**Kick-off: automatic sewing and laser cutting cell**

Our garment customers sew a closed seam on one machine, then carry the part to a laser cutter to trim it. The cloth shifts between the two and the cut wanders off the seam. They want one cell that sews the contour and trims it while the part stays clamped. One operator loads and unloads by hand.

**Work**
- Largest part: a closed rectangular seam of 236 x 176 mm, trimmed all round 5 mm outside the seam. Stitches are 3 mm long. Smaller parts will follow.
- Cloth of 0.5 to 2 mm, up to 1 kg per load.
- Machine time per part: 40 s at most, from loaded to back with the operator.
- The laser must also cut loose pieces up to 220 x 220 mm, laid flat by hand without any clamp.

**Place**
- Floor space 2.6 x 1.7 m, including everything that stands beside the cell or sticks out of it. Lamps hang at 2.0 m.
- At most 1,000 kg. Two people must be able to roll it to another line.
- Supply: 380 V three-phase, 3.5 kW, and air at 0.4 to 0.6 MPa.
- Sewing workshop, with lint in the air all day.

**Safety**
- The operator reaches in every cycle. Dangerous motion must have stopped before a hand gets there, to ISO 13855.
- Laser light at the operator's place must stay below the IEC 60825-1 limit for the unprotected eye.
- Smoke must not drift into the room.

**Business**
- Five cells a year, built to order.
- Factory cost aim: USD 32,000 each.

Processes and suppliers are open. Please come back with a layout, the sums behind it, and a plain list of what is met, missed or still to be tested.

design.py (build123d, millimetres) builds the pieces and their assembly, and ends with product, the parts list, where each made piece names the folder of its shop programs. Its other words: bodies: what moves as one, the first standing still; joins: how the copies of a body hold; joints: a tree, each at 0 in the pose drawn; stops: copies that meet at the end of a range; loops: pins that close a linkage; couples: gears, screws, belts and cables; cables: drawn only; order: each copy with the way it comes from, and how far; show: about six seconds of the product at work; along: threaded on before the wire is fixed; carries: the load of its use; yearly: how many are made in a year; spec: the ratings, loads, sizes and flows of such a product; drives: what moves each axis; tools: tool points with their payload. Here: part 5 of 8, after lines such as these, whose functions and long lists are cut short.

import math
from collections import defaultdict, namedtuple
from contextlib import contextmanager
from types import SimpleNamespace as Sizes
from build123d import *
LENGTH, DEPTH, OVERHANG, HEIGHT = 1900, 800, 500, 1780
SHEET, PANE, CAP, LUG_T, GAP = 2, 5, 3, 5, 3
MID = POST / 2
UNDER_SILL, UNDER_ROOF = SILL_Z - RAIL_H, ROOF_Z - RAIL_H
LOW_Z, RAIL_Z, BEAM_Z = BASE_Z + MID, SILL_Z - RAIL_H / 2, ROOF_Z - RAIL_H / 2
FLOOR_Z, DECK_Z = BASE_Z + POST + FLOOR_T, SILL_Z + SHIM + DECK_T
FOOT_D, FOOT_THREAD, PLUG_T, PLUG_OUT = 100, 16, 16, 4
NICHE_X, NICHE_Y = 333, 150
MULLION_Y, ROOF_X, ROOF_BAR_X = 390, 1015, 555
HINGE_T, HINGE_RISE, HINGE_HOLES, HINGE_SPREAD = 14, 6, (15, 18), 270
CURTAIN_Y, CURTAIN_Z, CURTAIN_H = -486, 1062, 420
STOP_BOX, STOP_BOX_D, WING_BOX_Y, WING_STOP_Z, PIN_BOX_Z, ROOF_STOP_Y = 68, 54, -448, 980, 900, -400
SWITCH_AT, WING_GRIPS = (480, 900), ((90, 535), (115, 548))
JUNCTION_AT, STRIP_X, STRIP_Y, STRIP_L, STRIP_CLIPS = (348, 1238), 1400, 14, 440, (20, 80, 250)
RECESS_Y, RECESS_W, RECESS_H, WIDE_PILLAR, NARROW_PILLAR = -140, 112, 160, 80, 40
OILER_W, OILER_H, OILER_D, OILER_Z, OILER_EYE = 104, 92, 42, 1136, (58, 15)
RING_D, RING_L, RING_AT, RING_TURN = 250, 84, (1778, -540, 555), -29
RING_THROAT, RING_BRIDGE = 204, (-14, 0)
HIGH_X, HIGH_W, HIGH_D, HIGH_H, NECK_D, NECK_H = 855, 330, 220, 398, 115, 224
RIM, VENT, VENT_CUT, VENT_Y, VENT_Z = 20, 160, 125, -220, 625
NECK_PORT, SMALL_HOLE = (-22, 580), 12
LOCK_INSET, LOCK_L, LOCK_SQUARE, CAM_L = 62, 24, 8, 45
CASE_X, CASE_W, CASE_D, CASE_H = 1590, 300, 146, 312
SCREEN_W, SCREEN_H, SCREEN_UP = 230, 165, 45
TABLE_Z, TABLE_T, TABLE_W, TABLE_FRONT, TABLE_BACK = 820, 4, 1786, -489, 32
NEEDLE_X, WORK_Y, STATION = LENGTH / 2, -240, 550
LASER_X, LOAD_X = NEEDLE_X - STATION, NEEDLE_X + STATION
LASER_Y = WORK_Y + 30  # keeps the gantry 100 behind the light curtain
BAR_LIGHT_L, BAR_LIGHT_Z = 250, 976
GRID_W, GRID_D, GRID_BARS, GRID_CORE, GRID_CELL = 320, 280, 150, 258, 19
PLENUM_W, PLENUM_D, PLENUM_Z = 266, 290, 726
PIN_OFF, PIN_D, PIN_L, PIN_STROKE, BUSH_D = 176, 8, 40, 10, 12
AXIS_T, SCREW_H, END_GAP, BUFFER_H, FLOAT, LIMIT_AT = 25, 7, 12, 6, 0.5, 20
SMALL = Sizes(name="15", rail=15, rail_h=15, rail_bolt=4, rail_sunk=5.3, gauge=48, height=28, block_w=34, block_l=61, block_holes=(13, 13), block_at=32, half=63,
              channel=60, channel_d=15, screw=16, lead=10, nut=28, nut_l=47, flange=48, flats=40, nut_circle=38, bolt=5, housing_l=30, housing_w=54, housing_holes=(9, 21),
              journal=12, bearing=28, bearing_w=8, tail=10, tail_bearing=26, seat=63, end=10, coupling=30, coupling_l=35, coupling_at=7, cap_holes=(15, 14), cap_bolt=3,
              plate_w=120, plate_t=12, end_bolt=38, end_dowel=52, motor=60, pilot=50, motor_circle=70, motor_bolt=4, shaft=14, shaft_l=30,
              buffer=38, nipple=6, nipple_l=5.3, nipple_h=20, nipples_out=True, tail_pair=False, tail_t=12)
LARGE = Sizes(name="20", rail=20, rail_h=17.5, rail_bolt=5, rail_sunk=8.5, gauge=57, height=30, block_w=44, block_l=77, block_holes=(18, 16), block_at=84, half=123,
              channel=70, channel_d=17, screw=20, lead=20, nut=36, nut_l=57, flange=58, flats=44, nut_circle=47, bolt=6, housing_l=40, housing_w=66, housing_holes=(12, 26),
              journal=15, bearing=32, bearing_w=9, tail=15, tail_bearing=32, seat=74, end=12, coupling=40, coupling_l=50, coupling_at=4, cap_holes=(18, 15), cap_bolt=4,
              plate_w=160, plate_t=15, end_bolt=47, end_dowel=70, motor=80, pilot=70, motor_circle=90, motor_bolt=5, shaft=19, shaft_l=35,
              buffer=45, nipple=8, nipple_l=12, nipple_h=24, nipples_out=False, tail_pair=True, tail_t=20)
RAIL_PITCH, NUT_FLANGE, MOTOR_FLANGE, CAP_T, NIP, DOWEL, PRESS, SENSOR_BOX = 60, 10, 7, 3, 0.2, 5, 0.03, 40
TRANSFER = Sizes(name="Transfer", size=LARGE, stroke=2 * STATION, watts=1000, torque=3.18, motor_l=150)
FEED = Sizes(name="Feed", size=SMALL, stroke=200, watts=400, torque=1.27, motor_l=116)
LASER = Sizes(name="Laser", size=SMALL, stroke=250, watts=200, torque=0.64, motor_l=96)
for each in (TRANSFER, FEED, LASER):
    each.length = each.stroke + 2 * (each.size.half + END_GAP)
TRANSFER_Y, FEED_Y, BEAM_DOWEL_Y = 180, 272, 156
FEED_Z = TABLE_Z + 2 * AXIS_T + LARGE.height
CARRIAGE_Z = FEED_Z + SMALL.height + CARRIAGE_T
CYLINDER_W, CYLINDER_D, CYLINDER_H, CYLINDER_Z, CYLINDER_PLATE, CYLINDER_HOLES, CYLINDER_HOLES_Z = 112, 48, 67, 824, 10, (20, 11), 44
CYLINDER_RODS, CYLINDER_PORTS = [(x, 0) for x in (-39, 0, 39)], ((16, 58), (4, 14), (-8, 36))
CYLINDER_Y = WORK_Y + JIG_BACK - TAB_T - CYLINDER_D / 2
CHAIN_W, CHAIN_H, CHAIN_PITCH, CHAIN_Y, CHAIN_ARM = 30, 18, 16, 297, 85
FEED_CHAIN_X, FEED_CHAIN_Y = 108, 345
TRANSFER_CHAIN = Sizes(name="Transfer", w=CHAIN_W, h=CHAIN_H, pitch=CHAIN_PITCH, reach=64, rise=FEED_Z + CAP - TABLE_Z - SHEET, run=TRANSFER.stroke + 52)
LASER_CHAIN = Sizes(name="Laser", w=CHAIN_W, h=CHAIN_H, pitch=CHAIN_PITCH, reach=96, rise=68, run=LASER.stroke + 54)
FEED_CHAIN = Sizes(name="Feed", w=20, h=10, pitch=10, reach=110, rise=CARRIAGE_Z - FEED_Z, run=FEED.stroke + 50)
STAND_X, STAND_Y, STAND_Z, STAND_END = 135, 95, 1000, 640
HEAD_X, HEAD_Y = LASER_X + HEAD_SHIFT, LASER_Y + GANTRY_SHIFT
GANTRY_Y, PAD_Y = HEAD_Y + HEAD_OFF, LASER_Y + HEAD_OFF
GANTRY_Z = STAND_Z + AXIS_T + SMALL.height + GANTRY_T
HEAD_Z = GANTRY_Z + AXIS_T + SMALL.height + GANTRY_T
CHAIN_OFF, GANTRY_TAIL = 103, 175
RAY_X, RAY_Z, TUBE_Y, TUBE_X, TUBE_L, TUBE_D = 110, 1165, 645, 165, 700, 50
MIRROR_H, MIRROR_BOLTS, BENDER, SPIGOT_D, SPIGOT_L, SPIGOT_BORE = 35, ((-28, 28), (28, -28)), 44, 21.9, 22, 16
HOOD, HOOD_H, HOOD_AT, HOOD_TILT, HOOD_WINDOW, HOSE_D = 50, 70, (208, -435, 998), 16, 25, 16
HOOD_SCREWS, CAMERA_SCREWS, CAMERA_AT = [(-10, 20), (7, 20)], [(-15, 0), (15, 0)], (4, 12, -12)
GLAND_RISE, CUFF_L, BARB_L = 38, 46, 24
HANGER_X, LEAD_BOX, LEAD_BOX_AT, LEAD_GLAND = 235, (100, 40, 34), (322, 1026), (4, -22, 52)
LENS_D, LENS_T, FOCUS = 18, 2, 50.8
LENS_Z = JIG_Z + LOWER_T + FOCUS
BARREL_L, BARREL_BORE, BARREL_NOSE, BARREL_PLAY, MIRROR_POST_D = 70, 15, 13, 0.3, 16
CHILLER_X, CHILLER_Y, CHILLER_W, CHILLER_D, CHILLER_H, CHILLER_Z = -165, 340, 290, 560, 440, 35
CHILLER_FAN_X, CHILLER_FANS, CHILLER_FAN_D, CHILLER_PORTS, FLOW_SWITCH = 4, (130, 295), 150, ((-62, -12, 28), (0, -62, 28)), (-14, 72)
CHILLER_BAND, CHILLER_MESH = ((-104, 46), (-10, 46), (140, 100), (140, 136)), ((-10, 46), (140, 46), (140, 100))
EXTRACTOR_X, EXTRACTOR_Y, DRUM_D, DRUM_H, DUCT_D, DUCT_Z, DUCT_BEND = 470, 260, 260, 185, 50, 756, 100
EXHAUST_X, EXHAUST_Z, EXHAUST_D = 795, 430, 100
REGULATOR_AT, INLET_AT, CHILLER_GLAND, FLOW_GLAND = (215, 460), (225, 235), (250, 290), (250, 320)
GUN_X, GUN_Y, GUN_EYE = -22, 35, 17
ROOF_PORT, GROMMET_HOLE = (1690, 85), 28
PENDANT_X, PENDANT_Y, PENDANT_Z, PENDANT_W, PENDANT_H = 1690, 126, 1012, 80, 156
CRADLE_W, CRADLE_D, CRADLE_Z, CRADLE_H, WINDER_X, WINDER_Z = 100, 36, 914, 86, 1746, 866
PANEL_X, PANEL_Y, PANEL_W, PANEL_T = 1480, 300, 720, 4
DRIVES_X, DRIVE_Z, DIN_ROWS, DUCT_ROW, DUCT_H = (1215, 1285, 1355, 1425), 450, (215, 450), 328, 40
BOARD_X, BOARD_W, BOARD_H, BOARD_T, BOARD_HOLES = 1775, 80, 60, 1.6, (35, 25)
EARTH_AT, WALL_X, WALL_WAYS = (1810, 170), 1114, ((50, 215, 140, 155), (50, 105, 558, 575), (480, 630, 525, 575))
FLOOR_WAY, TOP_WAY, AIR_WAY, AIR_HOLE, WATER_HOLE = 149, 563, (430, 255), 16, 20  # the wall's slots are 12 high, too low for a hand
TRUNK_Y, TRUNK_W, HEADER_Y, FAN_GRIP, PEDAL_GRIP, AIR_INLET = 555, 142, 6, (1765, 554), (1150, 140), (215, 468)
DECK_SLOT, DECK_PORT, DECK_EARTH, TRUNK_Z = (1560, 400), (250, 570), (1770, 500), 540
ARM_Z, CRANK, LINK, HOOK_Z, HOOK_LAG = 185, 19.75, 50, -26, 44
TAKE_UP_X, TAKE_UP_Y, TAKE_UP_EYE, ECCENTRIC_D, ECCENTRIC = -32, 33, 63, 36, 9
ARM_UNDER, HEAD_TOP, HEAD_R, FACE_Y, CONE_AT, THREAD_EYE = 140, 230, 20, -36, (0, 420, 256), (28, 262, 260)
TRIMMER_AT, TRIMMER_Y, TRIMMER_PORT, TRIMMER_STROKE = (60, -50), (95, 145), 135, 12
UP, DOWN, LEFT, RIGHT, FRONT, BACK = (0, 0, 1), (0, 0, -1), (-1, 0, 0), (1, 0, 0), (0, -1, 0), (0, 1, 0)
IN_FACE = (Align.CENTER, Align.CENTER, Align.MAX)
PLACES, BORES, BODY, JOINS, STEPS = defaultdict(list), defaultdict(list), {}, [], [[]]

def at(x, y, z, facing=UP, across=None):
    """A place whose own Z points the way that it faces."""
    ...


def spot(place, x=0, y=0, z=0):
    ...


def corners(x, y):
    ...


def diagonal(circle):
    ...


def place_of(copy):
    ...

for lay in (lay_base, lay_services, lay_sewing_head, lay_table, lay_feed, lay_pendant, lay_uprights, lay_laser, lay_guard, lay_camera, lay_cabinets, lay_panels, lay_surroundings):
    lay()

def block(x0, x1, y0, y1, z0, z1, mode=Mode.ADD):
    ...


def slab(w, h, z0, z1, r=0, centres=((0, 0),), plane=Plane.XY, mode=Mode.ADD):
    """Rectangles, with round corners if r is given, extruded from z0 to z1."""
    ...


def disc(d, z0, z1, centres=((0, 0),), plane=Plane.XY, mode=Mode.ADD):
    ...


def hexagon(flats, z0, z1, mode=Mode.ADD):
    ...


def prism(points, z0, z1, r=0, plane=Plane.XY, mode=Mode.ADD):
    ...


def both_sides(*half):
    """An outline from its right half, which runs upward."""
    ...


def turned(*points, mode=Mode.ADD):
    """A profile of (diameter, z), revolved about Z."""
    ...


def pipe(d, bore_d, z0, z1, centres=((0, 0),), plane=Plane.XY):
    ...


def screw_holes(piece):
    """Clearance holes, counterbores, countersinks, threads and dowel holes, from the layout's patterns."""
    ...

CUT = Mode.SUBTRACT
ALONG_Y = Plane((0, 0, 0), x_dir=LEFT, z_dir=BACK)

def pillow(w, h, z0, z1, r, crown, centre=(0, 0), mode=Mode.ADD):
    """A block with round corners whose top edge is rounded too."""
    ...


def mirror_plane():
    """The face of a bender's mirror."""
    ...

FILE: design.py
def make_mirror_mount():
    half, adjusters = BENDER / 2, [(-12, 14), (12, 14), (12, -14)]
    with BuildPart() as p:
        with BuildSketch():
            SlotCenterToCenter(math.dist(*MIRROR_BOLTS), MIRROR_POST_D, rotation=-45)
        extrude(amount=8)
        prism([(half, -half), (half, half), (-half, half), (-half, 2), (2, -half)], 0, MIRROR_H + half)  # its back wall stops the beam if the mirror fails
        for plane in (Plane.YZ, ALONG_Y):
            disc(SPIGOT_D, half, half + SPIGOT_L, [(0, MIRROR_H)], plane)
            disc(SPIGOT_BORE, 0, half + SPIGOT_L, [(0, MIRROR_H)], plane, CUT)
        disc(25.2, -3, 6, plane=mirror_plane(), mode=CUT)
        disc(4, -21, -13, adjusters, mirror_plane())
        disc(9, -26, -20, adjusters, mirror_plane())
        screw_holes("Mirror mount")
    return p.part


def make_mirror():
    with BuildPart() as p:
        disc(25, -3, 0, plane=mirror_plane())
    return p.part


def make_head_mirror():
    ray = RAY_Z - HEAD_Z
    with BuildPart() as p:
        prism([(-19, 0), (24, 0), (24, ray - 12), (-10, ray + 22), (-19, ray + 22)], -19, 19, plane=Plane.XZ)
        block(-19, 19, 19, 31, 0, 5)
        disc(14, 0, ray, mode=CUT)
        disc(SPIGOT_D, -19 - SPIGOT_L, -19, [(0, ray)], Plane.YZ)
        disc(SPIGOT_BORE, -19 - SPIGOT_L, -2, [(0, ray)], Plane.YZ, CUT)
        screw_holes("Head mirror")
    return p.part


def make_lens():
    with BuildPart() as p:
        disc(LENS_D, 0, LENS_T)
    return p.part


def make_laser_supply():
    with BuildPart() as p:
        slab(230, 120, 0, 3, 3)
        slab(196, 120, 3, 85, 3)
        screw_holes("Laser supply")
    return p.part


def make_cutting_grid():
    with BuildPart() as p:
        slab(GRID_W - 1, GRID_D - 1, 0, TABLE_T, 4)
        slab(GRID_CORE, GRID_CORE, -11, 0)
        with BuildSketch(Plane.XY.offset(-11)) as cells:
            with HexLocations(GRID_CELL / 2, 15, 13):
                RegularPolygon(GRID_CELL / 2 - 0.25, 6, major_radius=False)
        extrude(cells.sketch, 11 + TABLE_T, mode=CUT)
    return p.part


def make_fume_extractor():
    scroll, axis = EXHAUST_X - EXTRACTOR_X, [(0, DRUM_H)]
    with BuildPart() as p:
        block(-70, 500, -165, 165, 0, 4)
        slab(20, 180, 4, DRUM_H - 60, centres=[(-20, 0), (200, 0)])
        slab(70, 90, 4, DRUM_H - 40, centres=[(450, 0)])
        disc(DRUM_D, -70, scroll - 60, axis, Plane.YZ)  # filter drum
        disc(DRUM_D + 30, scroll - 85, scroll - 70, axis, Plane.YZ)
        disc(350, scroll - 60, scroll + 60, axis, Plane.YZ)  # blower
        disc(130, scroll + 60, 520, axis, Plane.YZ)  # motor
        disc(DUCT_D, DRUM_H, DRUM_H + DRUM_D / 2 + 36)
        disc(EXHAUST_D, 0, 210, [(-scroll, EXHAUST_Z - FLOOR_Z)], ALONG_Y)
        disc(DRUM_D - 6, -66, scroll + 50, axis, Plane.YZ, CUT)
        disc(DUCT_D - 4, DRUM_H, DRUM_H + DRUM_D, mode=CUT)
        disc(EXHAUST_D - 4, 0, 210, [(-scroll, EXHAUST_Z - FLOOR_Z)], ALONG_Y, CUT)
        screw_holes("Fume extractor")
    return p.part


def make_suction_duct():
    start, end = LASER_Y + PLENUM_D / 2 + 8 - EXTRACTOR_Y, FLOOR_Z + DRUM_H + DRUM_D / 2 + 6 - DUCT_Z
    with BuildPart() as p:
        with BuildLine() as path:
            FilletPolyline((0, start, 0), (0, 0, 0), (0, 0, end), radius=DUCT_BEND)
        with BuildSketch(ALONG_Y.offset(start)):
            Circle(DUCT_D / 2 + 1.5)
            Circle(DUCT_D / 2, mode=CUT)
        sweep(path=path.line)
        pipe(DUCT_D + 6, DUCT_D + 1, start + 6, start + 16, plane=ALONG_Y)  # band clamps
        pipe(DUCT_D + 6, DUCT_D + 1, end + 6, end + 16)
    return p.part


def make_exhaust_duct():
    with BuildPart() as p:
        pipe(EXHAUST_D + 3, EXHAUST_D, 0, DEPTH + PANE - EXTRACTOR_Y - 175)
        pipe(EXHAUST_D + 6, EXHAUST_D + 1, 10, 20)
    return p.part


# Bought: electrics

def make_servo_drive(axis):
    with BuildPart() as p:
        slab(56, 184, 0, 3, 3)
        slab(56, 150, 3, 135, 2)
        slab(14, 36, 135, 147, 1, corners(14, 42))  # plugs for mains, motor, encoder and commands
        slab(34, 14, 135, 136)  # display
        screw_holes(f"{axis.name} servo drive")
    return p.part


def make_din_rail(piece, length):
    side = [(13.5, 0), (13.5, 6.5), (17.5, 6.5), (17.5, 7.5), (12.5, 7.5), (12.5, 1)]  # EN 60715, 35 x 7.5
    with BuildPart() as p:
        prism(side + [(-y, z) for y, z in side[::-1]], -length / 2, length / 2, plane=Plane.YZ)
        screw_holes(piece)
    return p.part


def make_rail_device(width, height, depth, poles):
    with BuildPart() as p:
        slab(width, height, 0, 0.7 * depth)
        slab(width, height - 36, 0.7 * depth, depth)
        slab(width, 5, -4, 0, centres=[(0, -20), (0, 20)])  # rail clip
        slab(width, 3, -4, -1, centres=[(0, -16.5), (0, 16.5)])
        with Locations((0, 0, 0.7 * depth)), GridLocations(width / poles, height - 18, poles, 2):
            Cylinder(2.5, 5, align=IN_FACE, mode=CUT)
    return p.part


def make_wiring_duct():
    length = PANEL_W - 40
    with BuildPart() as p:
        slab(length, DUCT_H, 0, 60)
        slab(length, DUCT_H - 3, 1, 60, mode=CUT)
        slab(12, DUCT_H, 12, 60, centres=[(x, 0) for x in range(-320, 321, 20)], mode=CUT)
        screw_holes("Wiring duct")
    return p.part


def make_sewing_controller():
    with BuildPart() as p:
        slab(280, 190, 0, 3, 3)
        slab(236, 190, 3, 200, 4)
        screw_holes("Sewing controller")
    return p.part


def make_sewing_pendant():
    low = -PENDANT_H / 2
    with BuildPart() as p:
        slab(PENDANT_W, PENDANT_H, 0, 20, 5)
        slab(PENDANT_W - 20, PENDANT_H - 40, 19, 20, centres=[(0, 10)], mode=CUT)
        prism([(low, 0), (low, 24), (low - 22, 46), (low - 30, 46), (low - 30, 0)], -PENDANT_W / 2, PENDANT_W / 2, 1.5, Plane.YZ)
        slab(10, 9, -1, 2, 2, [(x, y) for x in range(-28, 29, 14) for y in (-6, 6)], Plane((0, low - 11, 35), x_dir=RIGHT, z_dir=(0, 1, 1)))  # keys
        screw_holes("Sewing pendant")
    return p.part


def make_pendant_glass():
    with BuildPart() as p:
        slab(PENDANT_W - 20, PENDANT_H - 40, 19, 20, centres=[(0, 10)])
    return p.part


def make_bobbin_winder():
    with BuildPart() as p:
        slab(134, 60, 0, 3, 4)
        pillow(106, 60, 3, 34, 6, 4)
        for d, z0, z1 in ((18, 34, 38), (6, 38, 44), (12, 44, 48)):  # tensioner
            disc(d, z0, z1, [(34, 10)])
        for d, z0, z1 in ((32, 34, 37), (12, 37, 45), (26, 45, 47)):  # spindle with a bobbin
            disc(d, z0, z1, [(-26, -4)])
        slab(6, 34, 34, 44, 2.5, [(-2, 0)])  # trip lever
        slab(18, 10, 34, 37, 2, [(30, -16)])  # switch
        screw_holes("Bobbin winder")
    return p.part


def make_earth_stud():
    with BuildPart() as p:
        turned((0, 0), (7.5, 0), (7.5, 0.8), (6, 0.8), (6, 9.5), (5, 10), (0, 10))
    return p.part


def make_toothed_washer():
    with BuildPart() as p:
        pipe(11, 6.4, 0, 0.7)
    return p.part


def make_earth_lug():
    with BuildPart() as p:
        disc(12, 0, 1)
        block(-3, 3, 0, 22, 0, 1)
        disc(6, 10, 22, [(0, 3.2)], ALONG_Y)
        disc(6.4, 0, 1, mode=CUT)
    return p.part


def make_sensor_box():
    with BuildPart() as p:
        slab(64, 12, 0, 14, 2)
        screw_holes("Sensor box")
    return p.part


def make_mains_filter():
    with BuildPart() as p:
        slab(50, 122, 0, 3, 3)
        slab(50, 94, 3, 70, 2)
        screw_holes("Mains filter")
    return p.part


def make_mains_inlet():
    with BuildPart() as p:
        slab(90, 90, 0, 5, 8)
        disc(72, 5, 38)
        disc(56, 0, 40, plane=Plane(Pos(0, 0, 25) * Rot(20, 0, 0)), mode=CUT)
        screw_holes("Mains inlet")
    return p.part


def make_mains_plug():
    with BuildPart() as p:
        turned((0, 0), (56, 0), (56, 32), (62, 32), (62, 46), (52, 50), (44, 105), (28, 115), (26, 130), (0, 130))
    return p.part


def make_light_curtain(piece):
    with BuildPart() as p:
        slab(26, CURTAIN_H, 0, 28, 3)
        slab(20, CURTAIN_H + 36, 0, 3, 3)
        screw_holes(piece)
    return p.part


def make_jig_sensor():
    with BuildPart() as p:
        slab(20, 34, 0, 11, 2)
        screw_holes("Jig sensor")
    return p.part


def make_jig_camera():
    field = Vector(spot(PLACES["Jig camera"][0].inverse(), LASER_X, LASER_Y, TABLE_Z))
    aim = Plane(CAMERA_AT, z_dir=field - Vector(CAMERA_AT))
    with BuildPart() as p:
        slab(40, 14, HOOD_H / 2 - 12, HOOD_H / 2, 3)
        disc(10, -2, HOOD_H / 2 - 6, [(-2, 0)])  # swivel stem
        slab(18, 18, -22, -8, 3, plane=aim)
        disc(12, -8, 2, plane=aim)
        screw_holes("Jig camera")
    return p.part

def make_lead_box():
    (w, h, d), (x, y, z) = LEAD_BOX, LEAD_GLAND
    with BuildPart() as p:
        pillow(w, h, 0, d, 4, 2)
        slab(22, 22, d - 4, z + 10, 8, [(x - 6, y + 2)])  # elbow for the conduit
        disc(HOSE_D + 4, -8, 14, plane=Plane(Pos(*LEAD_GLAND) * Rot(0, 0, GLAND_RISE) * at(0, 0, 0, RIGHT)))
        disc(5, d, d + 1, corners(w / 2 - 7, h / 2 - 7))
        screw_holes("Lead box")
    return p.part


def make_bar_light():
    with BuildPart() as p:
        slab(14, BAR_LIGHT_L, 0, 10, 2)
        screw_holes("Bar light")
    return p.part


def make_area_scanner():
    with BuildPart() as p:
        slab(104, 90, 0, 3, 4)
        slab(80, 54, 3, 83, 6, [(0, -18)])
        disc(60, 9, 42, [(0, 45)], ALONG_Y)
        screw_holes("Area scanner")
    return p.part


def make_button_box():
    with BuildPart() as p:
        slab(84, 88, -38, 8, 5, [(-22, 44)], ALONG_Y)
        prism([(-15, 0), (20, 0), (20, 8), (-2, 39), (-18, 39), (-18, 8)], 0, 5)  # wall flange
        screw_holes("Button box")
    return p.part


def make_button_base():
    with BuildPart() as p:
        slab(82, 86, -60, -38, 4, [(-22, 44)], ALONG_Y)
    return p.part


def make_corner_stop():
    with BuildPart() as p:
        disc(34, 8, 26, [(-20, 48)], ALONG_Y)
        disc(42, 26, 42, [(-20, 48)], ALONG_Y)
        fillet(p.edges().filter_by(GeomType.CIRCLE).sort_by(Axis.Y)[-1], 4)
    return p.part


def make_push_button():
    with BuildPart() as p:
        turned((0, -36), (20, -36), (20, -14), (22, -14), (22, 0), (30, 0), (29, 8), (23, 8), (23, 11), (0, 11))
    return p.part


def make_stop_button():
    with BuildPart() as p:
        turned((0, 0), (30, 0), (30, 10), (20, 10), (20, 18), (40, 18), (40, 26), (30, 31), (0, 32))
    return p.part


def make_pin_button():
    with BuildPart() as p:
        turned((0, 0), (30, 0), (29, 8), (23, 8), (23, 11), (0, 11))
    return p.part


def make_station_box(piece):
    with BuildPart() as p:
        slab(STOP_BOX_D + 60, STOP_BOX, 0, 3, 4, [(STOP_BOX_D / 2 - 7, 0)])
        slab(STOP_BOX_D, STOP_BOX, 3, 3 + STOP_BOX, 4, [(STOP_BOX_D / 2, 0)])
        screw_holes(piece)
    return p.part


def make_main_switch():
    with BuildPart() as p:
        slab(100, 180, 0, 3, 6)
        slab(100, 140, 3, 80, 6)
        disc(GROMMET_HOLE + 12, 0, 8, mode=CUT)  # cable entry
        slab(64, 64, 80, 84, 5)
        screw_holes("Main switch")
    return p.part


def make_switch_handle():
    with BuildPart() as p:
        disc(52, 84, 94)
        slab(14, 60, 94, 112, 5)
        disc(8, -7, 7, [(18, 103)], Plane.YZ, CUT)  # for a padlock
    return p.part


def make_junction_box():
    with BuildPart() as p:
        slab(36, 50, 0, 18, 3)
        screw_holes("Junction box")
    return p.part


def make_touchscreen():
    with BuildPart() as p:
        slab(SCREEN_W, SCREEN_H, 0, 9, 4)
        slab(SCREEN_W - 21, SCREEN_H - 21, -36, 0, 3)
        slab(SCREEN_W - 30, SCREEN_H - 30, 7, 9, mode=CUT)
        screw_holes("Touchscreen")
    return p.part


def make_screen_glass():
    with BuildPart() as p:
        slab(SCREEN_W - 30, SCREEN_H - 30, 7, 8.5)
    return p.part


def make_tower_base():
    with BuildPart() as p:
        slab(66, 66, 0, 3, 6)
        slab(44, 44, 3, 30, 4)
        screw_holes("Tower base")
    return p.part


def make_tower_lamp():
    top = HEIGHT - UNDER_ROOF - CASE_H
    with BuildPart() as p:
        slab(46, 46, 30, top, 4)
        for z0, z1 in ((30, 62), (66, top - 8)):
            slab(50, 50, z0, z1, 5)
    return p.part


def make_work_light():
    with BuildPart() as p:
        slab(300, 80, 0, 16, 6)
        slab(128, 68, 15, 16, 3, [(-67, 0), (67, 0)], mode=CUT)  # two diffusers
        screw_holes("Work light")
    return p.part


def make_spot_light():
    with BuildPart() as p:
        disc(104, 0, 16)
        screw_holes("Spot light")
    return p.part


def make_strip_light():
    with BuildPart() as p:
        disc(22, 0, STRIP_L)
        chamfer(p.edges().filter_by(GeomType.CIRCLE), 2)
    return p.part


def make_lamp_clip():
    with BuildPart() as p:
        block(-12, 12, -14, 29, 0, 2)
        block(-12, 12, -14, 14, 2, 30)
        disc(22, -12, 12, [(0, 15)], Plane.YZ, CUT)
        block(-12, 12, -7, 7, 15, 30, CUT)
        screw_holes("Lamp clip")
    return p.part


def make_pedal():
    with BuildPart() as p:
        prism([(-90, 0), (90, 0), (90, 48), (50, 48), (-90, 22)], -45, 45, 4, Plane.YZ)
    return p.part


def snap_collar(w, h, panel, depth):
    """The body of a snap-in fitting behind its bezel, with a barb on two sides."""
    slab(w - 0.4, h - 0.4, -depth, 0, 3)
    for side in (-1, 1):
        prism([(side * (h / 2 - 1), -panel), (side * (h / 2 + 0.5), -panel), (side * (h / 2 - 1), -panel - 6)], -6, 6, plane=Plane.YZ)


def make_filter_fan():
    with BuildPart() as p:
        slab(VENT, VENT, 0, 6, 4)
        snap_collar(VENT_CUT, VENT_CUT, SHEET, 55)
        slab(VENT - 24, 5, 1, 6, centres=[(0, y) for y in range(-54, 55, 9)], mode=CUT)
        disc(VENT_CUT - 9, -55, 2, mode=CUT)
        slab(2, VENT - 24, 3, 6, centres=[(x, 0) for x in range(-54, 55, 18)])  # grille
        disc(7, 6, 7.5, [(VENT / 2 - 8, 8 - VENT / 2)])  # its screw
        disc(44, -55, -25)
        slab(VENT_CUT - 4, 8, -55, -51)
    return p.part


def make_fan_ring():
    half = RING_L / 2
    with BuildPart() as p:
        pipe(RING_D, RING_D - 8, -half, half)
        for z in (-half, -4, half - 8):  # beads
            pipe(RING_D + 4, RING_D - 8, z, z + 8)
        turned((RING_D - 6, -half), (RING_D - 6, 3 - half), (RING_THROAT + 8, 3 - half), (RING_THROAT + 8, RING_BRIDGE[0]), (RING_THROAT, RING_BRIDGE[0]), (RING_THROAT, -half))  # throat
        block(-10, 10, RING_D / 2 - 8, RING_D / 2 + 3, -28, 28)
        slab(46, 36, 4, 28, 6, [(60, -74)])  # capacitor box
        screw_holes("Fan ring")
    return p.part


def make_fan_motor():
    back, front = RING_BRIDGE
    with BuildPart() as p:
        with BuildSketch(Plane.XY.offset(back)):
            Rectangle(58, RING_D)
            Circle(RING_THROAT / 2 + 6, mode=Mode.INTERSECT)
        extrude(amount=front - back)
        pillow(56, 96, front, front + 14, 10, 4, (0, 22))
        pillow(20, 28, front + 14, front + 22, 9, 3, (-4, -2))  # bearing cap
        prism([(-28, -76), (-22, -80), (26, -28), (20, -24)], front, front + 6)  # rib
        disc(8.06, back, front + 8, mode=CUT)
    return p.part


def make_fan_lever():
    with BuildPart() as p:
        prism([(28, 24), (110, 28), (110, 40), (72, 38), (64, 58), (28, 62)], RING_BRIDGE[1], RING_BRIDGE[1] + 9, 2)  # sets the speed
        prism(both_sides((29, 70), (29, 88), (8, 104)), RING_BRIDGE[1], RING_BRIDGE[1] + 16, 3)  # switch cap
        block(28, 34, 40, 80, RING_BRIDGE[1], RING_BRIDGE[1] + 9)
    return p.part


def make_fan_foot():
    with BuildPart() as p:
        with BuildSketch(Plane.XY.offset(RING_L / 2 - 12)):
            Circle(RING_D / 2 - 4)
            Polygon((-46, -124), (62, -124), (62, -94), (22, -94), align=None, mode=Mode.INTERSECT)
        extrude(amount=10)
    return p.part


def make_fan_impeller():
    middle = RING_BRIDGE[0] - 14
    with BuildPart() as p:
        disc(8, middle, RING_BRIDGE[1] + 7.9)
        disc(44, middle - 9, middle + 9)
        for turn in (15, 195):
            prism([(14, -12), (70, -48), (97, -20), (97, 20), (70, 48), (14, 12)], -1.5, 1.5, 6, Plane(Rot(0, 0, turn) * Pos(0, 0, middle) * Rot(13, 0, 0)))
    return p.part


# Bought: fittings

def make_levelling_foot():
    with BuildPart() as p:
        turned((0, 0), (FOOT_D, 0), (FOOT_D, 8), (FOOT_D - 30, 26), (30, 32), (FOOT_THREAD, 32), (FOOT_THREAD, 120), (0, 120))
        for angle in range(0, 360, 60):  # ribs
            prism([(12, 8), (FOOT_D / 2 - 0.5, 8), (FOOT_D / 2 - 0.5, 12), (FOOT_D / 2 - 13, 28), (12, 32)], -1.5, 1.5, plane=Plane.XZ.rotated((0, 0, angle)))
        hexagon(24, 32, 40)
    return p.part


def make_foot_sleeve():
    with BuildPart() as p:
        turned((FOOT_THREAD, 40), (34, 40), (34, 57), (28, 60), (FOOT_THREAD, 60))
    return p.part


def make_castor_fork():
    with BuildPart() as p:
        slab(92, 92, -4, 0, 8)
        disc(66, -16, -4)
        for y in (-24, 20):
            prism([(-22, -14), (22, -14), (32, -56), (8, -56)], y, y + 4, 3, Plane.XZ)
        disc(10, -24, 24, [(20, -47)], Plane.XZ)
        screw_holes("Castor fork")
    return p.part


def make_castor_wheel():
    with BuildPart() as p:
        pipe(60, 10.1, -19, 19, [(20, -47)], Plane.XZ)
        fillet(p.edges().filter_by(GeomType.CIRCLE).group_by(SortBy.RADIUS)[-1], 4)
    return p.part


def hinge_half(side):
    """One wing of a hinge. The two bevels meet when it stands open square."""
    prism([(side * x, z) for x, z in ((1.5, 0), (24, 0), (24, HINGE_T - 3), (21, HINGE_T), (HINGE_T - HINGE_RISE, HINGE_T), (0, HINGE_RISE), (1.5, HINGE_RISE - 1.5))],
          -28, 28, plane=Plane.XZ)
    disc(11, -28, 28, [(0, HINGE_RISE)], Plane.XZ)


def make_hinge_leaf(piece):
    with BuildPart() as p:
        hinge_half(1)
        disc(11.4, -10.1, 10.1, [(0, HINGE_RISE)], Plane.XZ, CUT)
        disc(5, -11, 11, [(0, HINGE_RISE)], Plane.XZ)
        screw_holes(piece)
    return p.part


def make_hinge_flap(piece):
    with BuildPart() as p:
        hinge_half(-1)
        for y0, y1, d in ((-28, -10, 11.4), (10, 28, 11.4), (-10, 10, 5.1)):
            disc(d, y0, y1, [(0, HINGE_RISE)], Plane.XZ, CUT)
        screw_holes(piece)
    return p.part


def make_magnet_catch(piece):
    with BuildPart() as p:
        block(0, 14, -22, 22, 0, 4)
        block(0, 14, -12, 12, 4, 16)
        screw_holes(piece)
    return p.part


def make_strike_clip():
    with BuildPart() as p:
        slab(PANE + 2, 34, -1, 34)
        slab(PANE, 34, 0, 34, mode=CUT)
    return p.part


def make_flush_pull(w, h, panel):
    with BuildPart() as p:
        slab(w + 10, h + 10, 0, 2.5, 3)
        snap_collar(w, h, panel, 15)
        slab(w - 4, h - 4, -13, 0, 2, mode=CUT)
        slab(w - 14, h - 4, 0, 2.5, 2, mode=CUT)  # the fingers hook behind its lips
    return p.part


def make_door_handle():
    with BuildPart() as p:
        slab(28, 130, 0, 26, 5)
        slab(28, 80, 0, 17, mode=CUT)
        screw_holes("Door handle")
    return p.part


def make_lock_barrel():
    with BuildPart() as p:
        turned((14.1, -18), (22, -18), (22, 0), (28, 0), (26, 4), (14.1, 4))
        with BuildSketch(Plane.XY.offset(-18)) as quarter:
            Circle(9.5)
            with Locations((-1.5, -1.5)):
                Rectangle(12, 12, align=Align.MIN, mode=Mode.INTERSECT)
        extrude(quarter.sketch, 3, mode=CUT)
    return p.part


def make_lock_plug():
    with BuildPart() as p:
        disc(14, -LOCK_L, 4)
        block(0, 9, -1.5, 1.5, -18, -15.1)  # stop lug
        slab(LOCK_SQUARE, LOCK_SQUARE, -LOCK_L - CAP, -LOCK_L)
        slab(2, 9, -8, 4, mode=CUT)  # keyway
        screw_holes("Lock plug")
    return p.part


def make_lock_cam():
    with BuildPart() as p:
        slab(CAM_L + 10, 19, 0, CAP, 6, [(CAM_L / 2 - 5, 0)])
        slab(LOCK_SQUARE + 0.1, LOCK_SQUARE + 0.1, 0, CAP, mode=CUT)
    return p.part


def make_bulkhead_union():
    with BuildPart() as p:
        turned((8, -26), (10, -26), (10, -12), (22, -12), (22, 0), (28, 0), (28, 5), (16, 5), (16, 14), (8, 14))
    return p.part


def make_air_fitting():
    with BuildPart() as p:
        turned((2, -4), (5, -4), (5, 0), (9, 0), (9, 14), (2, 14))
    return p.part


def make_grommet(hole, panel):
    with BuildPart() as p:
        turned((hole - 7, 2), (hole + 6, 2), (hole + 6, 0), (hole, 0), (hole, -panel), (hole + 1.4, -panel), (hole - 2, -panel - 4), (hole - 7, -panel - 4))
    return p.part


def make_hole_plug(d):
    with BuildPart() as p:
        turned((0, -5), (d - 1, -5), (d + 0.1, -4), (d + 0.1, 0), (d + 3, 0), (d + 2, 1.2), (0, 1.5))
    return p.part


def make_blow_gun():
    with BuildPart() as p:
        slab(28, 40, -11, -5, 5, [(GUN_EYE, -16)], Plane.YZ)
        slab(18, 29, -11, -5, 0.5, [(GUN_EYE, -14.5)], Plane.YZ, CUT)  # eye, over the centre of mass
        slab(30, 46, -60, -30, 6, [(0, 3)])
        slab(28, 32, -170, -60, 9)
        disc(14, -215, -170)
        barrel = Plane((0, 15, -45), z_dir=(-0.35, 0.55, -0.76))
        disc(22, 0, 130, plane=barrel)
        disc(12, 130, 200, plane=barrel)
    return p.part


def make_chiller():
    with BuildPart() as p:
        slab(CHILLER_W, CHILLER_H, 0, CHILLER_D, 8, [(0, CHILLER_H / 2)], ALONG_Y)
        disc(CHILLER_FAN_D - 10, 0, 30, [(-CHILLER_FAN_X, z) for z in CHILLER_FANS], ALONG_Y, CUT)
        louvres = [(y, z) for y in range(270, 511, 20) for z in range(90, 371, 56)]
        slab(9, 48, -CHILLER_W / 2, 3 - CHILLER_W / 2, centres=louvres, plane=Plane.YZ, mode=CUT)
        disc(50, CHILLER_H, CHILLER_H + 16, [(40, 380)])  # filler cap
        disc(26, -10, 0, [(118, 40)], ALONG_Y)  # drain
        disc(8, -CHILLER_W / 2 - 2, 0, [(y, z) for y in (20, CHILLER_D - 20) for z in (30, 220, 410)], Plane.YZ)  # case screws
        disc(8, -2, 0, [(x - CHILLER_FAN_X, z) for x in (-86, 86) for z in CHILLER_FANS], ALONG_Y)
        with BuildSketch(Plane.YZ.offset(-CHILLER_W / 2)) as frame:  # the side filter's frame
            with Locations((390, 230)):
                RectangleRounded(282, 358, 6)
                Rectangle(262, 338, mode=CUT)
        extrude(frame.sketch, -2)
        with BuildSketch(ALONG_Y) as seam:  # the front panel's seam
            with Locations((0, CHILLER_H / 2)):
                RectangleRounded(CHILLER_W - 12, CHILLER_H - 12, 5)
                RectangleRounded(CHILLER_W - 15, CHILLER_H - 15, 4, mode=CUT)
        extrude(seam.sketch, 1.5, mode=CUT)
        slab(170, 130, CHILLER_H - 2, CHILLER_H, 5, [(0, 215)], mode=CUT)  # service lid
    return p.part


def make_chiller_handle():
    with BuildPart() as p:
        with BuildLine() as path:
            FilletPolyline((-100, 0, 0), (-100, 0, 42), (100, 0, 42), (100, 0, 0), radius=25)
        with BuildSketch():
            with Locations((-100, 0)):
                RectangleRounded(18, 26, 6)
        sweep(path=path.line)
    return p.part


def make_chiller_fan_guard():
    with BuildPart() as p:
        pipe(CHILLER_FAN_D + 8, CHILLER_FAN_D - 12, 0, 4)
        for d in range(56, CHILLER_FAN_D - 20, 22):
            pipe(d + 6, d, 1, 4)
        slab(CHILLER_FAN_D, 5, 0, 3)
        slab(5, CHILLER_FAN_D, 0, 3)
        disc(44, -28, 4)
        disc(CHILLER_FAN_D - 12, -30, -26)
    return p.part


def make_chiller_pump():
    with BuildPart() as p:
        disc(CHILLER_FAN_D - 12, -30, 0)
        disc(CHILLER_FAN_D + 8, 0, 6)
        disc(104, 6, 46, [(8, 4)])  # volute
        fillet(p.edges().sort_by(Axis.Z)[-1], 14)
        pillow(48, 40, 46, 62, 12, 5, (6, -4))
        disc(9, 30, 48, [(8 + x, 4 + y) for x, y in diagonal(78)])
        for x, y, z in CHILLER_PORTS:  # water out and in
            slab(26, 26, y, y + 30, 9, [(-x, z)], ALONG_Y)
            disc(HOSE_D, y - BARB_L, y, [(-x, z)], ALONG_Y)
            disc(10, y - BARB_L, y, [(-x, z)], ALONG_Y, CUT)
        disc(20, CHILLER_PORTS[0][0], 0, [(4, CHILLER_PORTS[0][2])], Plane.YZ)
        slab(26, 30, 6, 40, 4, [FLOW_SWITCH])  # flow switch
    return p.part


def make_chiller_band():
    with BuildPart() as p:
        prism(CHILLER_BAND, 0, 9, plane=Plane.XZ)
        disc(CHILLER_FAN_D + 10, 0, 5, [(CHILLER_FAN_X, CHILLER_FANS[0])], Plane.XZ, CUT)
    return p.part


def make_chiller_mesh():
    with BuildPart() as p:
        prism(CHILLER_MESH, 0, 6, plane=Plane.XZ)
        disc(CHILLER_FAN_D + 10, 0, 5, [(CHILLER_FAN_X, CHILLER_FANS[0])], Plane.XZ, CUT)
    return p.part


def make_chiller_display():
    with BuildPart() as p:
        prism([(0, CHILLER_H - 26), (0, CHILLER_H), (14, CHILLER_H), (14, CHILLER_H + 10), (-4, CHILLER_H + 10), (-12, CHILLER_H - 26)], 8, 96, plane=Plane.YZ)
    return p.part


def make_chiller_socket():
    with BuildPart() as p:
        slab(34, 104, 0, 2, 8)
        slab(28, 60, 2, 6, 3)
        slab(22, 28, 3, 6, 2, [(0, -12)], mode=CUT)
        disc(7, 2, 3.5, [(0, -41), (0, 41)])
    return p.part


def make_chiller_foot():
    with BuildPart() as p:
        turned((0, 0), (34, 0), (44, -CHILLER_Z), (0, -CHILLER_Z))
    return p.part



def run(*way, bend=0):
    """Points with directions along straight runs with round corners. A word names the body of the points that follow."""
    body, marks = "frame", []
    for item in way:
        if isinstance(item, str):
            body = item
        else:
            marks.append((body, Vector(item)))
    ways = [(b - a).normalized() for (_, a), (_, b) in zip(marks, marks[1:])]
    points = [(*marks[0], ways[0])]
    for (body, corner), before, after in zip(marks[1:], ways, ways[1:]):
        lead = bend * math.tan(math.radians(before.get_angle(after)) / 2)
        points += [(body, corner - before * lead, before), (body, corner + after * lead, after)] if lead > 1 else [(body, corner, after)]
    return [[body, [round(v, 1) for v in point], [round(v, 3) for v in ahead]] for body, point, ahead in points + [(*marks[-1], ways[-1])]]


def cable(d, finish, *way, bend=None):
    CABLES.append({"d": d, "finish": finish, "through": run(*way, bend=bend or 3.3 * d)})


def hose(d, finish, *points):
    """A free-hanging hose or lead, through (body, point, direction)."""
    CABLES.append({"d": d, "finish": finish, "through": [list(point) for point in points]})


def coil(x, y, z, radius, quarters):
    """Spare hose in upright turns, from the right side over the top, each a little behind the last."""
    turns = [(round(math.cos(k * math.pi / 2)), round(math.sin(k * math.pi / 2))) for k in range(quarters + 1)]
    return [("frame", [x + radius * c, y + 2.5 * k, z + radius * s], [-s, 0, c]) for k, (c, s) in enumerate(turns)]


def through_chain(chain, number, lane, level=0):
    """The way through a cable chain, from its fixed end round the bend to its moving end."""
    fixed, moving = f"{chain.name} chain run-{number}", f"{chain.name} chain loop-{number}"
    radius, top = chain.rise / 2 - 1 + level, chain.h / 2 + level
    turn = [Pos(chain.reach, lane, top - radius) * Rot(0, angle, 0) * Pos(0, 0, radius) for angle in (165, 135, 105, 75, 45, 15)]
    return [spot(place_of(fixed), -12, lane, chain.h / 2 + 2 - level), BODY[moving], *[spot(place_of(moving) * point) for point in turn], spot(place_of(moving), -12, lane, top)]


def from_drive(x):
    return [(x, PANEL_Y - 147, DRIVE_Z + 42), (x, PANEL_Y - 180, DRIVE_Z + 42), (x, PANEL_Y - 180, RAIL_Z)]


def from_logic(x, y=260):
    """From the top of the PLC or of the safety relay, up to the room under the deck."""
    return [(x, y, DIN_ROWS[1] + (45 if x < 1656 else 49)), (x, y, RAIL_Z)]


def from_terminals(x, y):
    return [(x, 275, DIN_ROWS[0] - 28), (x, 275, FLOOR_WAY), (x, y, FLOOR_WAY)]


def to_left(start, lane, x, z):
    """Over the control plate, along under the deck bearers and up through the deck's left port."""
    return [*start, (start[-1][0], lane, RAIL_Z), (start[-1][0], lane, TRUNK_Z), (x, lane, TRUNK_Z), (x, lane, z)]


def to_right(start, z, lane=DECK_SLOT[1]):
    return [*start, (start[-1][0], lane, RAIL_Z), (start[-1][0], lane, z)]


def wire_panel():
    low, high, drive = DIN_ROWS[0], DIN_ROWS[1], DRIVE_Z - 75
    links = [(1240, low + 41, 1300, low + 41), (1260, low + 41, 1160, low + 52), (1180, low + 52, 1360, low + 39), (1380, low + 39, 1420, low + 39),
             (1440, low + 39, 1640, low + 28), (1320, low + 41, 1500, low + 45), (1323, low + 41, 1760, low + 28),
             *[(1660 + 20 * k, low + 28, x, drive) for k, x in enumerate((1200, 1260, 1340, 1400))],
             (1560, low + 45, 1600, low + 30), (1603, low + 30, 1640, high - 45), (1617, low + 30, 1680, high - 49),
             (1700, high - 49, 1383, low + 39), (1703, high - 49, 1443, low + 39),  # each contactor's coil and feedback contact
             (1660, high - 49, 1620, high - 45),  # the safety relay's state, to the PLC
             *[(1500 + 20 * k, high - 45, x, drive) for k, x in enumerate((1220, 1280, 1360, 1420))],
             *[(1717 + 2 * k, high - 49, x, drive) for k, x in enumerate((1240, 1300, 1380, 1440))]]  # quick stop and safe torque off
    for k, (x0, z0, x1, z1) in enumerate(links):
        y, z = 264 + 5 * (k % 5), DUCT_ROW - 12 + 5 * (k // 5)
        cable(4, POWER, (x0, y, z0), (x0, y, z), (x1, y, z), (x1, y, z1))
    (x, z), (y, up) = INLET_AT, SWITCH_AT
    cable(10, POWER, (x, NICHE_Y, z), (x, 205, z), (370, 205, z), (370, 66, FLOOR_WAY), (1866, 66, FLOOR_WAY), (1866, 396, FLOOR_WAY), (1640, 396, 400), (1640, 396, 800),
          (1840, y - 5, up), (LENGTH + 10, y - 5, up))  # inlet to main switch, and on to the breakers
    cable(10, POWER, (LENGTH + 10, y + 5, up), (1830, y + 5, up), (1468, 385, 780), (1468, 385, RAIL_Z), (1468, 110, RAIL_Z), (1468, 110, 300), (1250, 160, 183), (1250, 244.9, 183))
    x, z = REGULATOR_AT
    cable(4, SIGNAL, (1690, 225, high - 49), (1690, 225, 370), (1690, 160, 300), (1690, 160, FLOOR_WAY), (1035, 160, FLOOR_WAY), (1035, 438, FLOOR_WAY), (x, 438, FLOOR_WAY),
          (x, 220, z - 9), (x, NICHE_Y, z - 9))  # dump valve
    cable(6, POWER, *from_terminals(1630, 200), (1090, 200, FLOOR_WAY), (1090, EXTRACTOR_Y, FLOOR_Z + DRUM_H), (EXTRACTOR_X + 520, EXTRACTOR_Y, FLOOR_Z + DRUM_H))
    cable(6, POWER, *from_terminals(1645, 120), (1075, 120, FLOOR_WAY), (1075, 120, 440), (940, 70, 440), (940, -90, 440), (940, -90, 342))
    cable(6, POWER, *from_terminals(1660, 185), (1105, 185, FLOOR_WAY), (1105, 470, FLOOR_WAY), (1105, 470, 500), (700, 500, 500), (400, 500, 500), (285, 470, 500),
          (285, 470, 690), (342, 470, 690))
    cable(5, POWER, *from_terminals(1690, 110), (1065, 110, FLOOR_WAY), (1065, 110, 450), (960, 60, 450), (960, VENT_Y, 450), (800, VENT_Y, VENT_Z),
          (HIGH_X - HIGH_W / 2 + 55, VENT_Y, VENT_Z))
    y, z = CHILLER_GLAND
    cable(5, "#16305e plastic", *from_terminals(1675, 170), (1060, 170, FLOOR_WAY), (1060, 450, FLOOR_WAY), (120, 450, FLOOR_WAY), (120, y, z), (-60, y, z), (-75, y + 30, 440),
          (-75, CHILLER_Y, 440))
    ring, (x, z) = PLACES["Fan ring"][0], FAN_GRIP
    cable(5, POWER, *from_terminals(x, 100), (x, 100, z), (x, -30, z), (LENGTH - MID, -70, z + 12), (LENGTH - MID, -470, z + 12),
          *[spot(ring, (RING_D + RING_THROAT) / 4, 0, -RING_L / 2 - behind) for behind in (35, 0)])
    face, (jacks_low, jacks_high) = PANEL_Y - 10 - BOARD_T, (high - 20, high + 20)
    cable(4, SIGNAL, (BOARD_X - 15, face, jacks_low), (BOARD_X - 15, 170, jacks_low), (1608, 170, low + 21), (1608, 250.5, low + 21))
    cable(4, SIGNAL, (BOARD_X - 15, face, jacks_high), (BOARD_X - 15, 250, jacks_high), (1725, 250, jacks_high))
    cable(5, POWER, (BOARD_X + 15, face, jacks_low), (BOARD_X + 15, 150, jacks_low), (BOARD_X + 15, 150, FLOOR_WAY), (1045, 150, FLOOR_WAY), (1045, 465, FLOOR_WAY), (105, 465, FLOOR_WAY),
          (105, *FLOW_GLAND), (-40, *FLOW_GLAND), (-40, 315, 480), (-58, 395, 530), (-58, 400, 595), (-98, 400, 595), (-98, 395, 530), (-70, 318, 485), (-70, 315, 430),
          spot(PLACES["Chiller pump"][0], FLOW_SWITCH[0] + 13, FLOW_SWITCH[1], 25))  # flow switch, with a loop to spare
    start = [(BOARD_X + 15, face, jacks_high), (BOARD_X + 15, 200, jacks_high), (1718, 200, 540), (1718, 200, RAIL_Z)]
    cable(4, SIGNAL, *to_left(start, 492, 288, 710), (342, 492, 710))  # laser enable
    cable(4, SIGNAL, *to_left(from_logic(1536), 620, 280, 700), (400, 620, 700), (400, 520, 700))  # laser firing and power


def wire_earth():
    """From the earth terminals to the ring terminals on base, deck, laser stand, tube cover, guard, front cabinet and both doors."""
    def behind(x, y):
        return [*from_terminals(x, 215), (1846, 215, FLOOR_WAY), (1846, y, FLOOR_WAY), (1714, y, 300)]

    ways = [[*from_terminals(1776, 230), (EARTH_AT[0], 230, FLOOR_Z + 4)],
            [*behind(1750, 424), (1714, 424, 690), (1770, 430, 690)],
            [*behind(1756, 601)[:-1], (1714, 601, TRUNK_Z + 6), (232, 601, TRUNK_Z + 6), (232, 601, 700), (232, 710, 900), (232, 710, 1058)],
            [*behind(1762, 611)[:-1], (1714, 611, TRUNK_Z + 6), (240, 611, TRUNK_Z + 6), (240, 611, 700), (330, 756, 1000), (330, 756, 1075)],
            [*behind(1740, 412), (1714, 412, 770), (1850, 120, 770)],
            [*from_terminals(1720, 94), (1049, 94, FLOOR_WAY), (1049, 94, 420), (800, 50, 420)],
            [*from_terminals(1638, 130), (1172, 130, FLOOR_WAY), (1172, 130, 330), "left door", (1172, 44, 300)],
            [*from_terminals(1730, 130), (1788, 130, FLOOR_WAY), (1788, 130, 330), "right door", (1788, 44, 300)]]
    for way, lug in zip(ways, PLACES["Earth lug"]):
        cable(4, EARTH, *way, spot(lug, 0, 42, 3.2), spot(lug, 0, 22, 3.2))

def wire_axes():
    for axis, base in ((TRANSFER, "Transfer base-1"), (FEED, "Feed base-1"), (LASER, "Laser base-1"), (LASER, "Laser base-2")):
        strip, end = place_of(base) * Pos(0, -axis.size.gauge - axis.size.block_w / 2 - 8), axis.length / 2 - LIMIT_AT
        cable(2.5, POWER, BODY[base], spot(strip, 13 - end, 0, 4), spot(strip, SENSOR_BOX - 32, 0, 4))
        cable(2.5, POWER, BODY[base], spot(strip, end - 45, 0, 4), spot(strip, SENSOR_BOX + 32, 0, 4))
        cable(2.5, POWER, BODY[base], spot(strip, end - 6, 3, 9), spot(strip, end - 18, 3, 10), spot(strip, SENSOR_BOX + 32, 3, 10))
    tray, top = TABLE_Z + SHEET + CHAIN_H / 2 + 2, FEED_Z + CAP + CHAIN_H / 2
    pad, gantry, chain_x = STAND_Z + CHAIN_H / 2 + 2, GANTRY_Z + CHAIN_H / 2, STAND_X + CHAIN_OFF

    def to_transfer(start, lane, y, level=0):
        return [*to_left(start, y, 272 + lane, tray - level), (272 + lane, CHAIN_Y + lane, tray - level), *through_chain(TRANSFER_CHAIN, 1, lane, level)]

    def to_gantry(start, lane, y):
        return [*to_left(start, y, chain_x - lane, 966), (chain_x - lane, PAD_Y + 69, 966), (chain_x - lane, PAD_Y + 69, pad), *through_chain(LASER_CHAIN, 1, lane)]

    for k, (d, finish, plug, socket) in enumerate(((6, POWER, -14, 43), (5, SIGNAL, 14, 13))):  # motor lead, encoder lead
        lane = 9 - 6 * k
        x, y, z = spot(PLACES["Transfer motor"][0], 0, LARGE.motor / 2 + 12, TRANSFER.motor_l - socket)
        cable(d, finish, *to_right(from_drive(DRIVES_X[3] + plug), 680, 375 + 8 * k), (x, 375 + 8 * k, 680), (x, 375 + 8 * k, z + 32), (x, y, z + 32), (x, y, z))
        x, y, z = spot(PLACES["Feed motor"][0], k - 10, SMALL.motor / 2 + 7, FEED.motor_l - socket)
        cable(d, finish, *to_transfer(from_drive(DRIVES_X[2] + plug), lane, 500 + 7 * k), (1111 - 7 * k, CHAIN_Y + lane, top), (1111 - 7 * k, y, z), (x, y, z))
        x, y, z = spot(PLACES["Laser motor"][0], k - 10, SMALL.motor / 2 + 7, LASER.motor_l - socket)
        cable(d, finish, *to_left(from_drive(DRIVES_X[0] + plug), 514 + 7 * k, 212, 1010), (185 + 8 * k, 300, 1010), (185 + 8 * k, y, 1010), (185 + 8 * k, y, z), (x, y, z))
        x, y, z = spot(PLACES["Laser motor"][1], k - 10, SMALL.motor / 2 + 7, LASER.motor_l - socket)
        cable(d, finish, *to_gantry(from_drive(DRIVES_X[1] + plug), lane, 528 + 7 * k), (chain_x - lane, GANTRY_Y + 130 - 8 * k, gantry), (x, GANTRY_Y + 85, z), (x, y, z))
    cable(4, SIGNAL, *to_right(from_logic(1480), 690), (1620, 380, 690), (1660, 90, 690), (1660, 90, 857), (NEEDLE_X + SENSOR_BOX + 32, 90, 857))
    cable(4, SIGNAL, *to_transfer(from_logic(1488), -2, 542, 2.5), (1097, CHAIN_Y - 2, top + 2.5), (1097, 400, top + 2.5), (1025, 400, FEED_Z + 12),
          (1025, FEED_Y + SENSOR_BOX + 32, FEED_Z + 12))
    cable(4, SIGNAL, *to_left(from_logic(1496), 548, 214, 1036), (208, 300, 1036), (208, PAD_Y + SENSOR_BOX + 32, 1036))
    cable(4, SIGNAL, *to_gantry(from_logic(1504), -3, 554), (chain_x + 3, GANTRY_Y + 135, gantry), (chain_x + 3, GANTRY_Y + 95, 1104), (280, GANTRY_Y + 73, 1104),
          (LASER_X - SENSOR_BOX - 32, GANTRY_Y + 73, 1104))

    def from_valve(x, y):
        return [(1352, y, DECK_Z + 16), (x, y, DECK_Z + 16), (x, 430, DECK_Z + 16), (x, 430, RAIL_Z)]

    jig_lines = ((from_valve(1450, 540), -9, 2.5, "black plastic"), (from_valve(1456, 546), -9, -2.5, "black plastic"), (from_logic(1512), -2, -2.5, SIGNAL))
    for k, (start, lane, level, finish) in enumerate(jig_lines):  # through both chains and along the arm web, to the jig's cylinder
        row, x, (y, z), side = 5 - 5 * k, NEEDLE_X + 29 + 5 * k, CYLINDER_PORTS[k], NEEDLE_X + CYLINDER_W / 2 + 6
        inside, outside, turn = NEEDLE_X + FEED_CHAIN_X + row, 1100 + lane, 372 + 5 * k
        cable(4, finish, *to_transfer(start, lane, 560 + 6 * k, level), (outside, CHAIN_Y + lane, top + level), (outside, turn, top + level), (inside, turn, FEED_Z + 10),
              *through_chain(FEED_CHAIN, 1, row), (inside, 360 + row, CARRIAGE_Z + 8), (x, 360 + row, CARRIAGE_Z + 8), (x, 10, CARRIAGE_Z + 8),
              (side, CYLINDER_Y + y, CARRIAGE_Z + 8), (side, CYLINDER_Y + y, CYLINDER_Z + z + 5))
    cable(4, "clear", *to_gantry(from_valve(1462, 552), -9, 578), (chain_x + 9, GANTRY_Y + CHAIN_OFF, gantry + 2), *through_chain(LASER_CHAIN, 2, 0),
          (HEAD_X - 40, GANTRY_Y + CHAIN_OFF, HEAD_Z + 9), (HEAD_X - 44, HEAD_Y, HEAD_Z + 9), (HEAD_X - 44, HEAD_Y, 1080), "focus", (HEAD_X - 44, HEAD_Y, LENS_Z - 8),
          (HEAD_X - 27, HEAD_Y, LENS_Z - 8))
    for k, z in enumerate((738, 760)):
        cable(4, AIR, (1352, 558 + 6 * k, DECK_Z + 16), (1690 + 6 * k, 558 + 6 * k, DECK_Z + 16), (LOAD_X + PIN_OFF - 8, 200, z), (LOAD_X + PIN_OFF - 8, WORK_Y + 20, z))
    cable(4, SIGNAL, *to_right(from_logic(1520), 700), (1600, 380, 700), (LOAD_X + PIN_OFF - 8, 200, 749), (LOAD_X + PIN_OFF - 8, WORK_Y + 20, 749))
    cable(5, SIGNAL, *to_right(from_logic(1528), 695), (1528, 590, 695), (1349, 590, 695))
    cable(4, SIGNAL, *to_right(from_logic(1708), 701), (1708, 598, 701), (1349, 598, 701))  # the valves' supply, from the safety relay
    cable(5, POWER, (775, -160, 342), (775, -160, 762), (775, 765, 762), (895, 765, 1082), (895, 0, 1082), (NEEDLE_X - 14, -100, TABLE_Z + HEAD_TOP + 15),
          (NEEDLE_X - 14, WORK_Y + 100, TABLE_Z + HEAD_TOP + 15))  # foot motor
    for k, (d, finish) in enumerate(((7, POWER), (5, SIGNAL))):
        x = 790 + 15 * k
        cable(d, finish, (x, -160, 342), (x, -160, 762), (x, 725 + 20 * k, 762), (x, 725 + 20 * k, TABLE_Z + ARM_Z), (NEEDLE_X - 40, 725 + 20 * k, TABLE_Z + ARM_Z))
    side, (y, z) = HIGH_X - HIGH_W / 2, NECK_PORT
    cable(4, AIR, *from_valve(1444, 534), (1444, 66, RAIL_Z), (1444, 66, TOP_WAY), (745, 66, TOP_WAY), (745, y, TOP_WAY), (720, y, z), (side - 20, y, z), (side - 10, -70, 410),
          (side - 10, -105, 410),
          (side - 10, -105, 770), (NEEDLE_X - TRIMMER_AT[0] - 18, WORK_Y + TRIMMER_PORT, TABLE_Z + TRIMMER_AT[1]))  # thread trimmer
    cable(4, EARTH, *from_terminals(1705, 102), (1057, 102, FLOOR_WAY), (1057, 102, 460), (820, 58, 460), (820, -160, 460), (820, -160, 762), (NEEDLE_X - 50, -160, 762))
    head = PLACES["Sewing body"][0]
    # Needle thread: cone, eye, oiler, both tensioners, take-up lever, needle
    wick = [(ROOF_X - OILER_EYE[1] - NEEDLE_X, RECESS_Y - WORK_Y + y, OILER_Z - OILER_EYE[0] - TABLE_Z) for y in (3, -3)]
    guides = [spot(head, *point) for point in ((22, 420, 358), THREAD_EYE, *wick, (55, 40, 226), (55, -11, 211), (55, -19, 160), (55, -14, 153), (55, -5, 154))]
    eye = [spot(head, TAKE_UP_EYE, TAKE_UP_Y + y, ARM_Z) for y in (-3, 6)]
    cable(0.5, "white thread", *guides, "take-up", *eye, "frame", spot(head, 55, 36, 135), spot(head, 30, -4, 55), "needle", spot(head, 3, 0, 56), spot(head, 0.9, 0, 30))
    for x, lane, socket in ((1540, 74, 860), (1548, 82, 900), (1660, 98, 920)):  # commands, needle angle, and quick stop with safe torque off
        cable(5, SIGNAL, from_logic(x)[0], (x, 260, TOP_WAY), (x, lane, TOP_WAY), (socket, lane, TOP_WAY), (socket, -90, TOP_WAY), (socket, -90, 342))
    pendant = [(PENDANT_X, PENDANT_Y - CAP, PENDANT_Z), (PENDANT_X, PENDANT_Y + 24, PENDANT_Z), (PENDANT_X, PENDANT_Y + 24, 902), (1828, PENDANT_Y + 24, 902), (1828, PENDANT_Y + 24, 680)]
    winder = [(WINDER_X + 30, PENDANT_Y - 18, WINDER_Z - 30), (WINDER_X + 30, PENDANT_Y - 18, 690), (1836, PENDANT_Y - 18, 680), (1836, PENDANT_Y + 30, 680)]
    for way, x, lane, socket in ((pendant, 1600, 90, 880), (winder, 1608, 58, 840)):
        cable(5, SIGNAL, *way, (x, 420, 680), (x, 420, RAIL_Z), (x, lane, RAIL_Z), (x, lane, TOP_WAY), (socket, lane, TOP_WAY), (socket, -90, TOP_WAY), (socket, -90, 342))
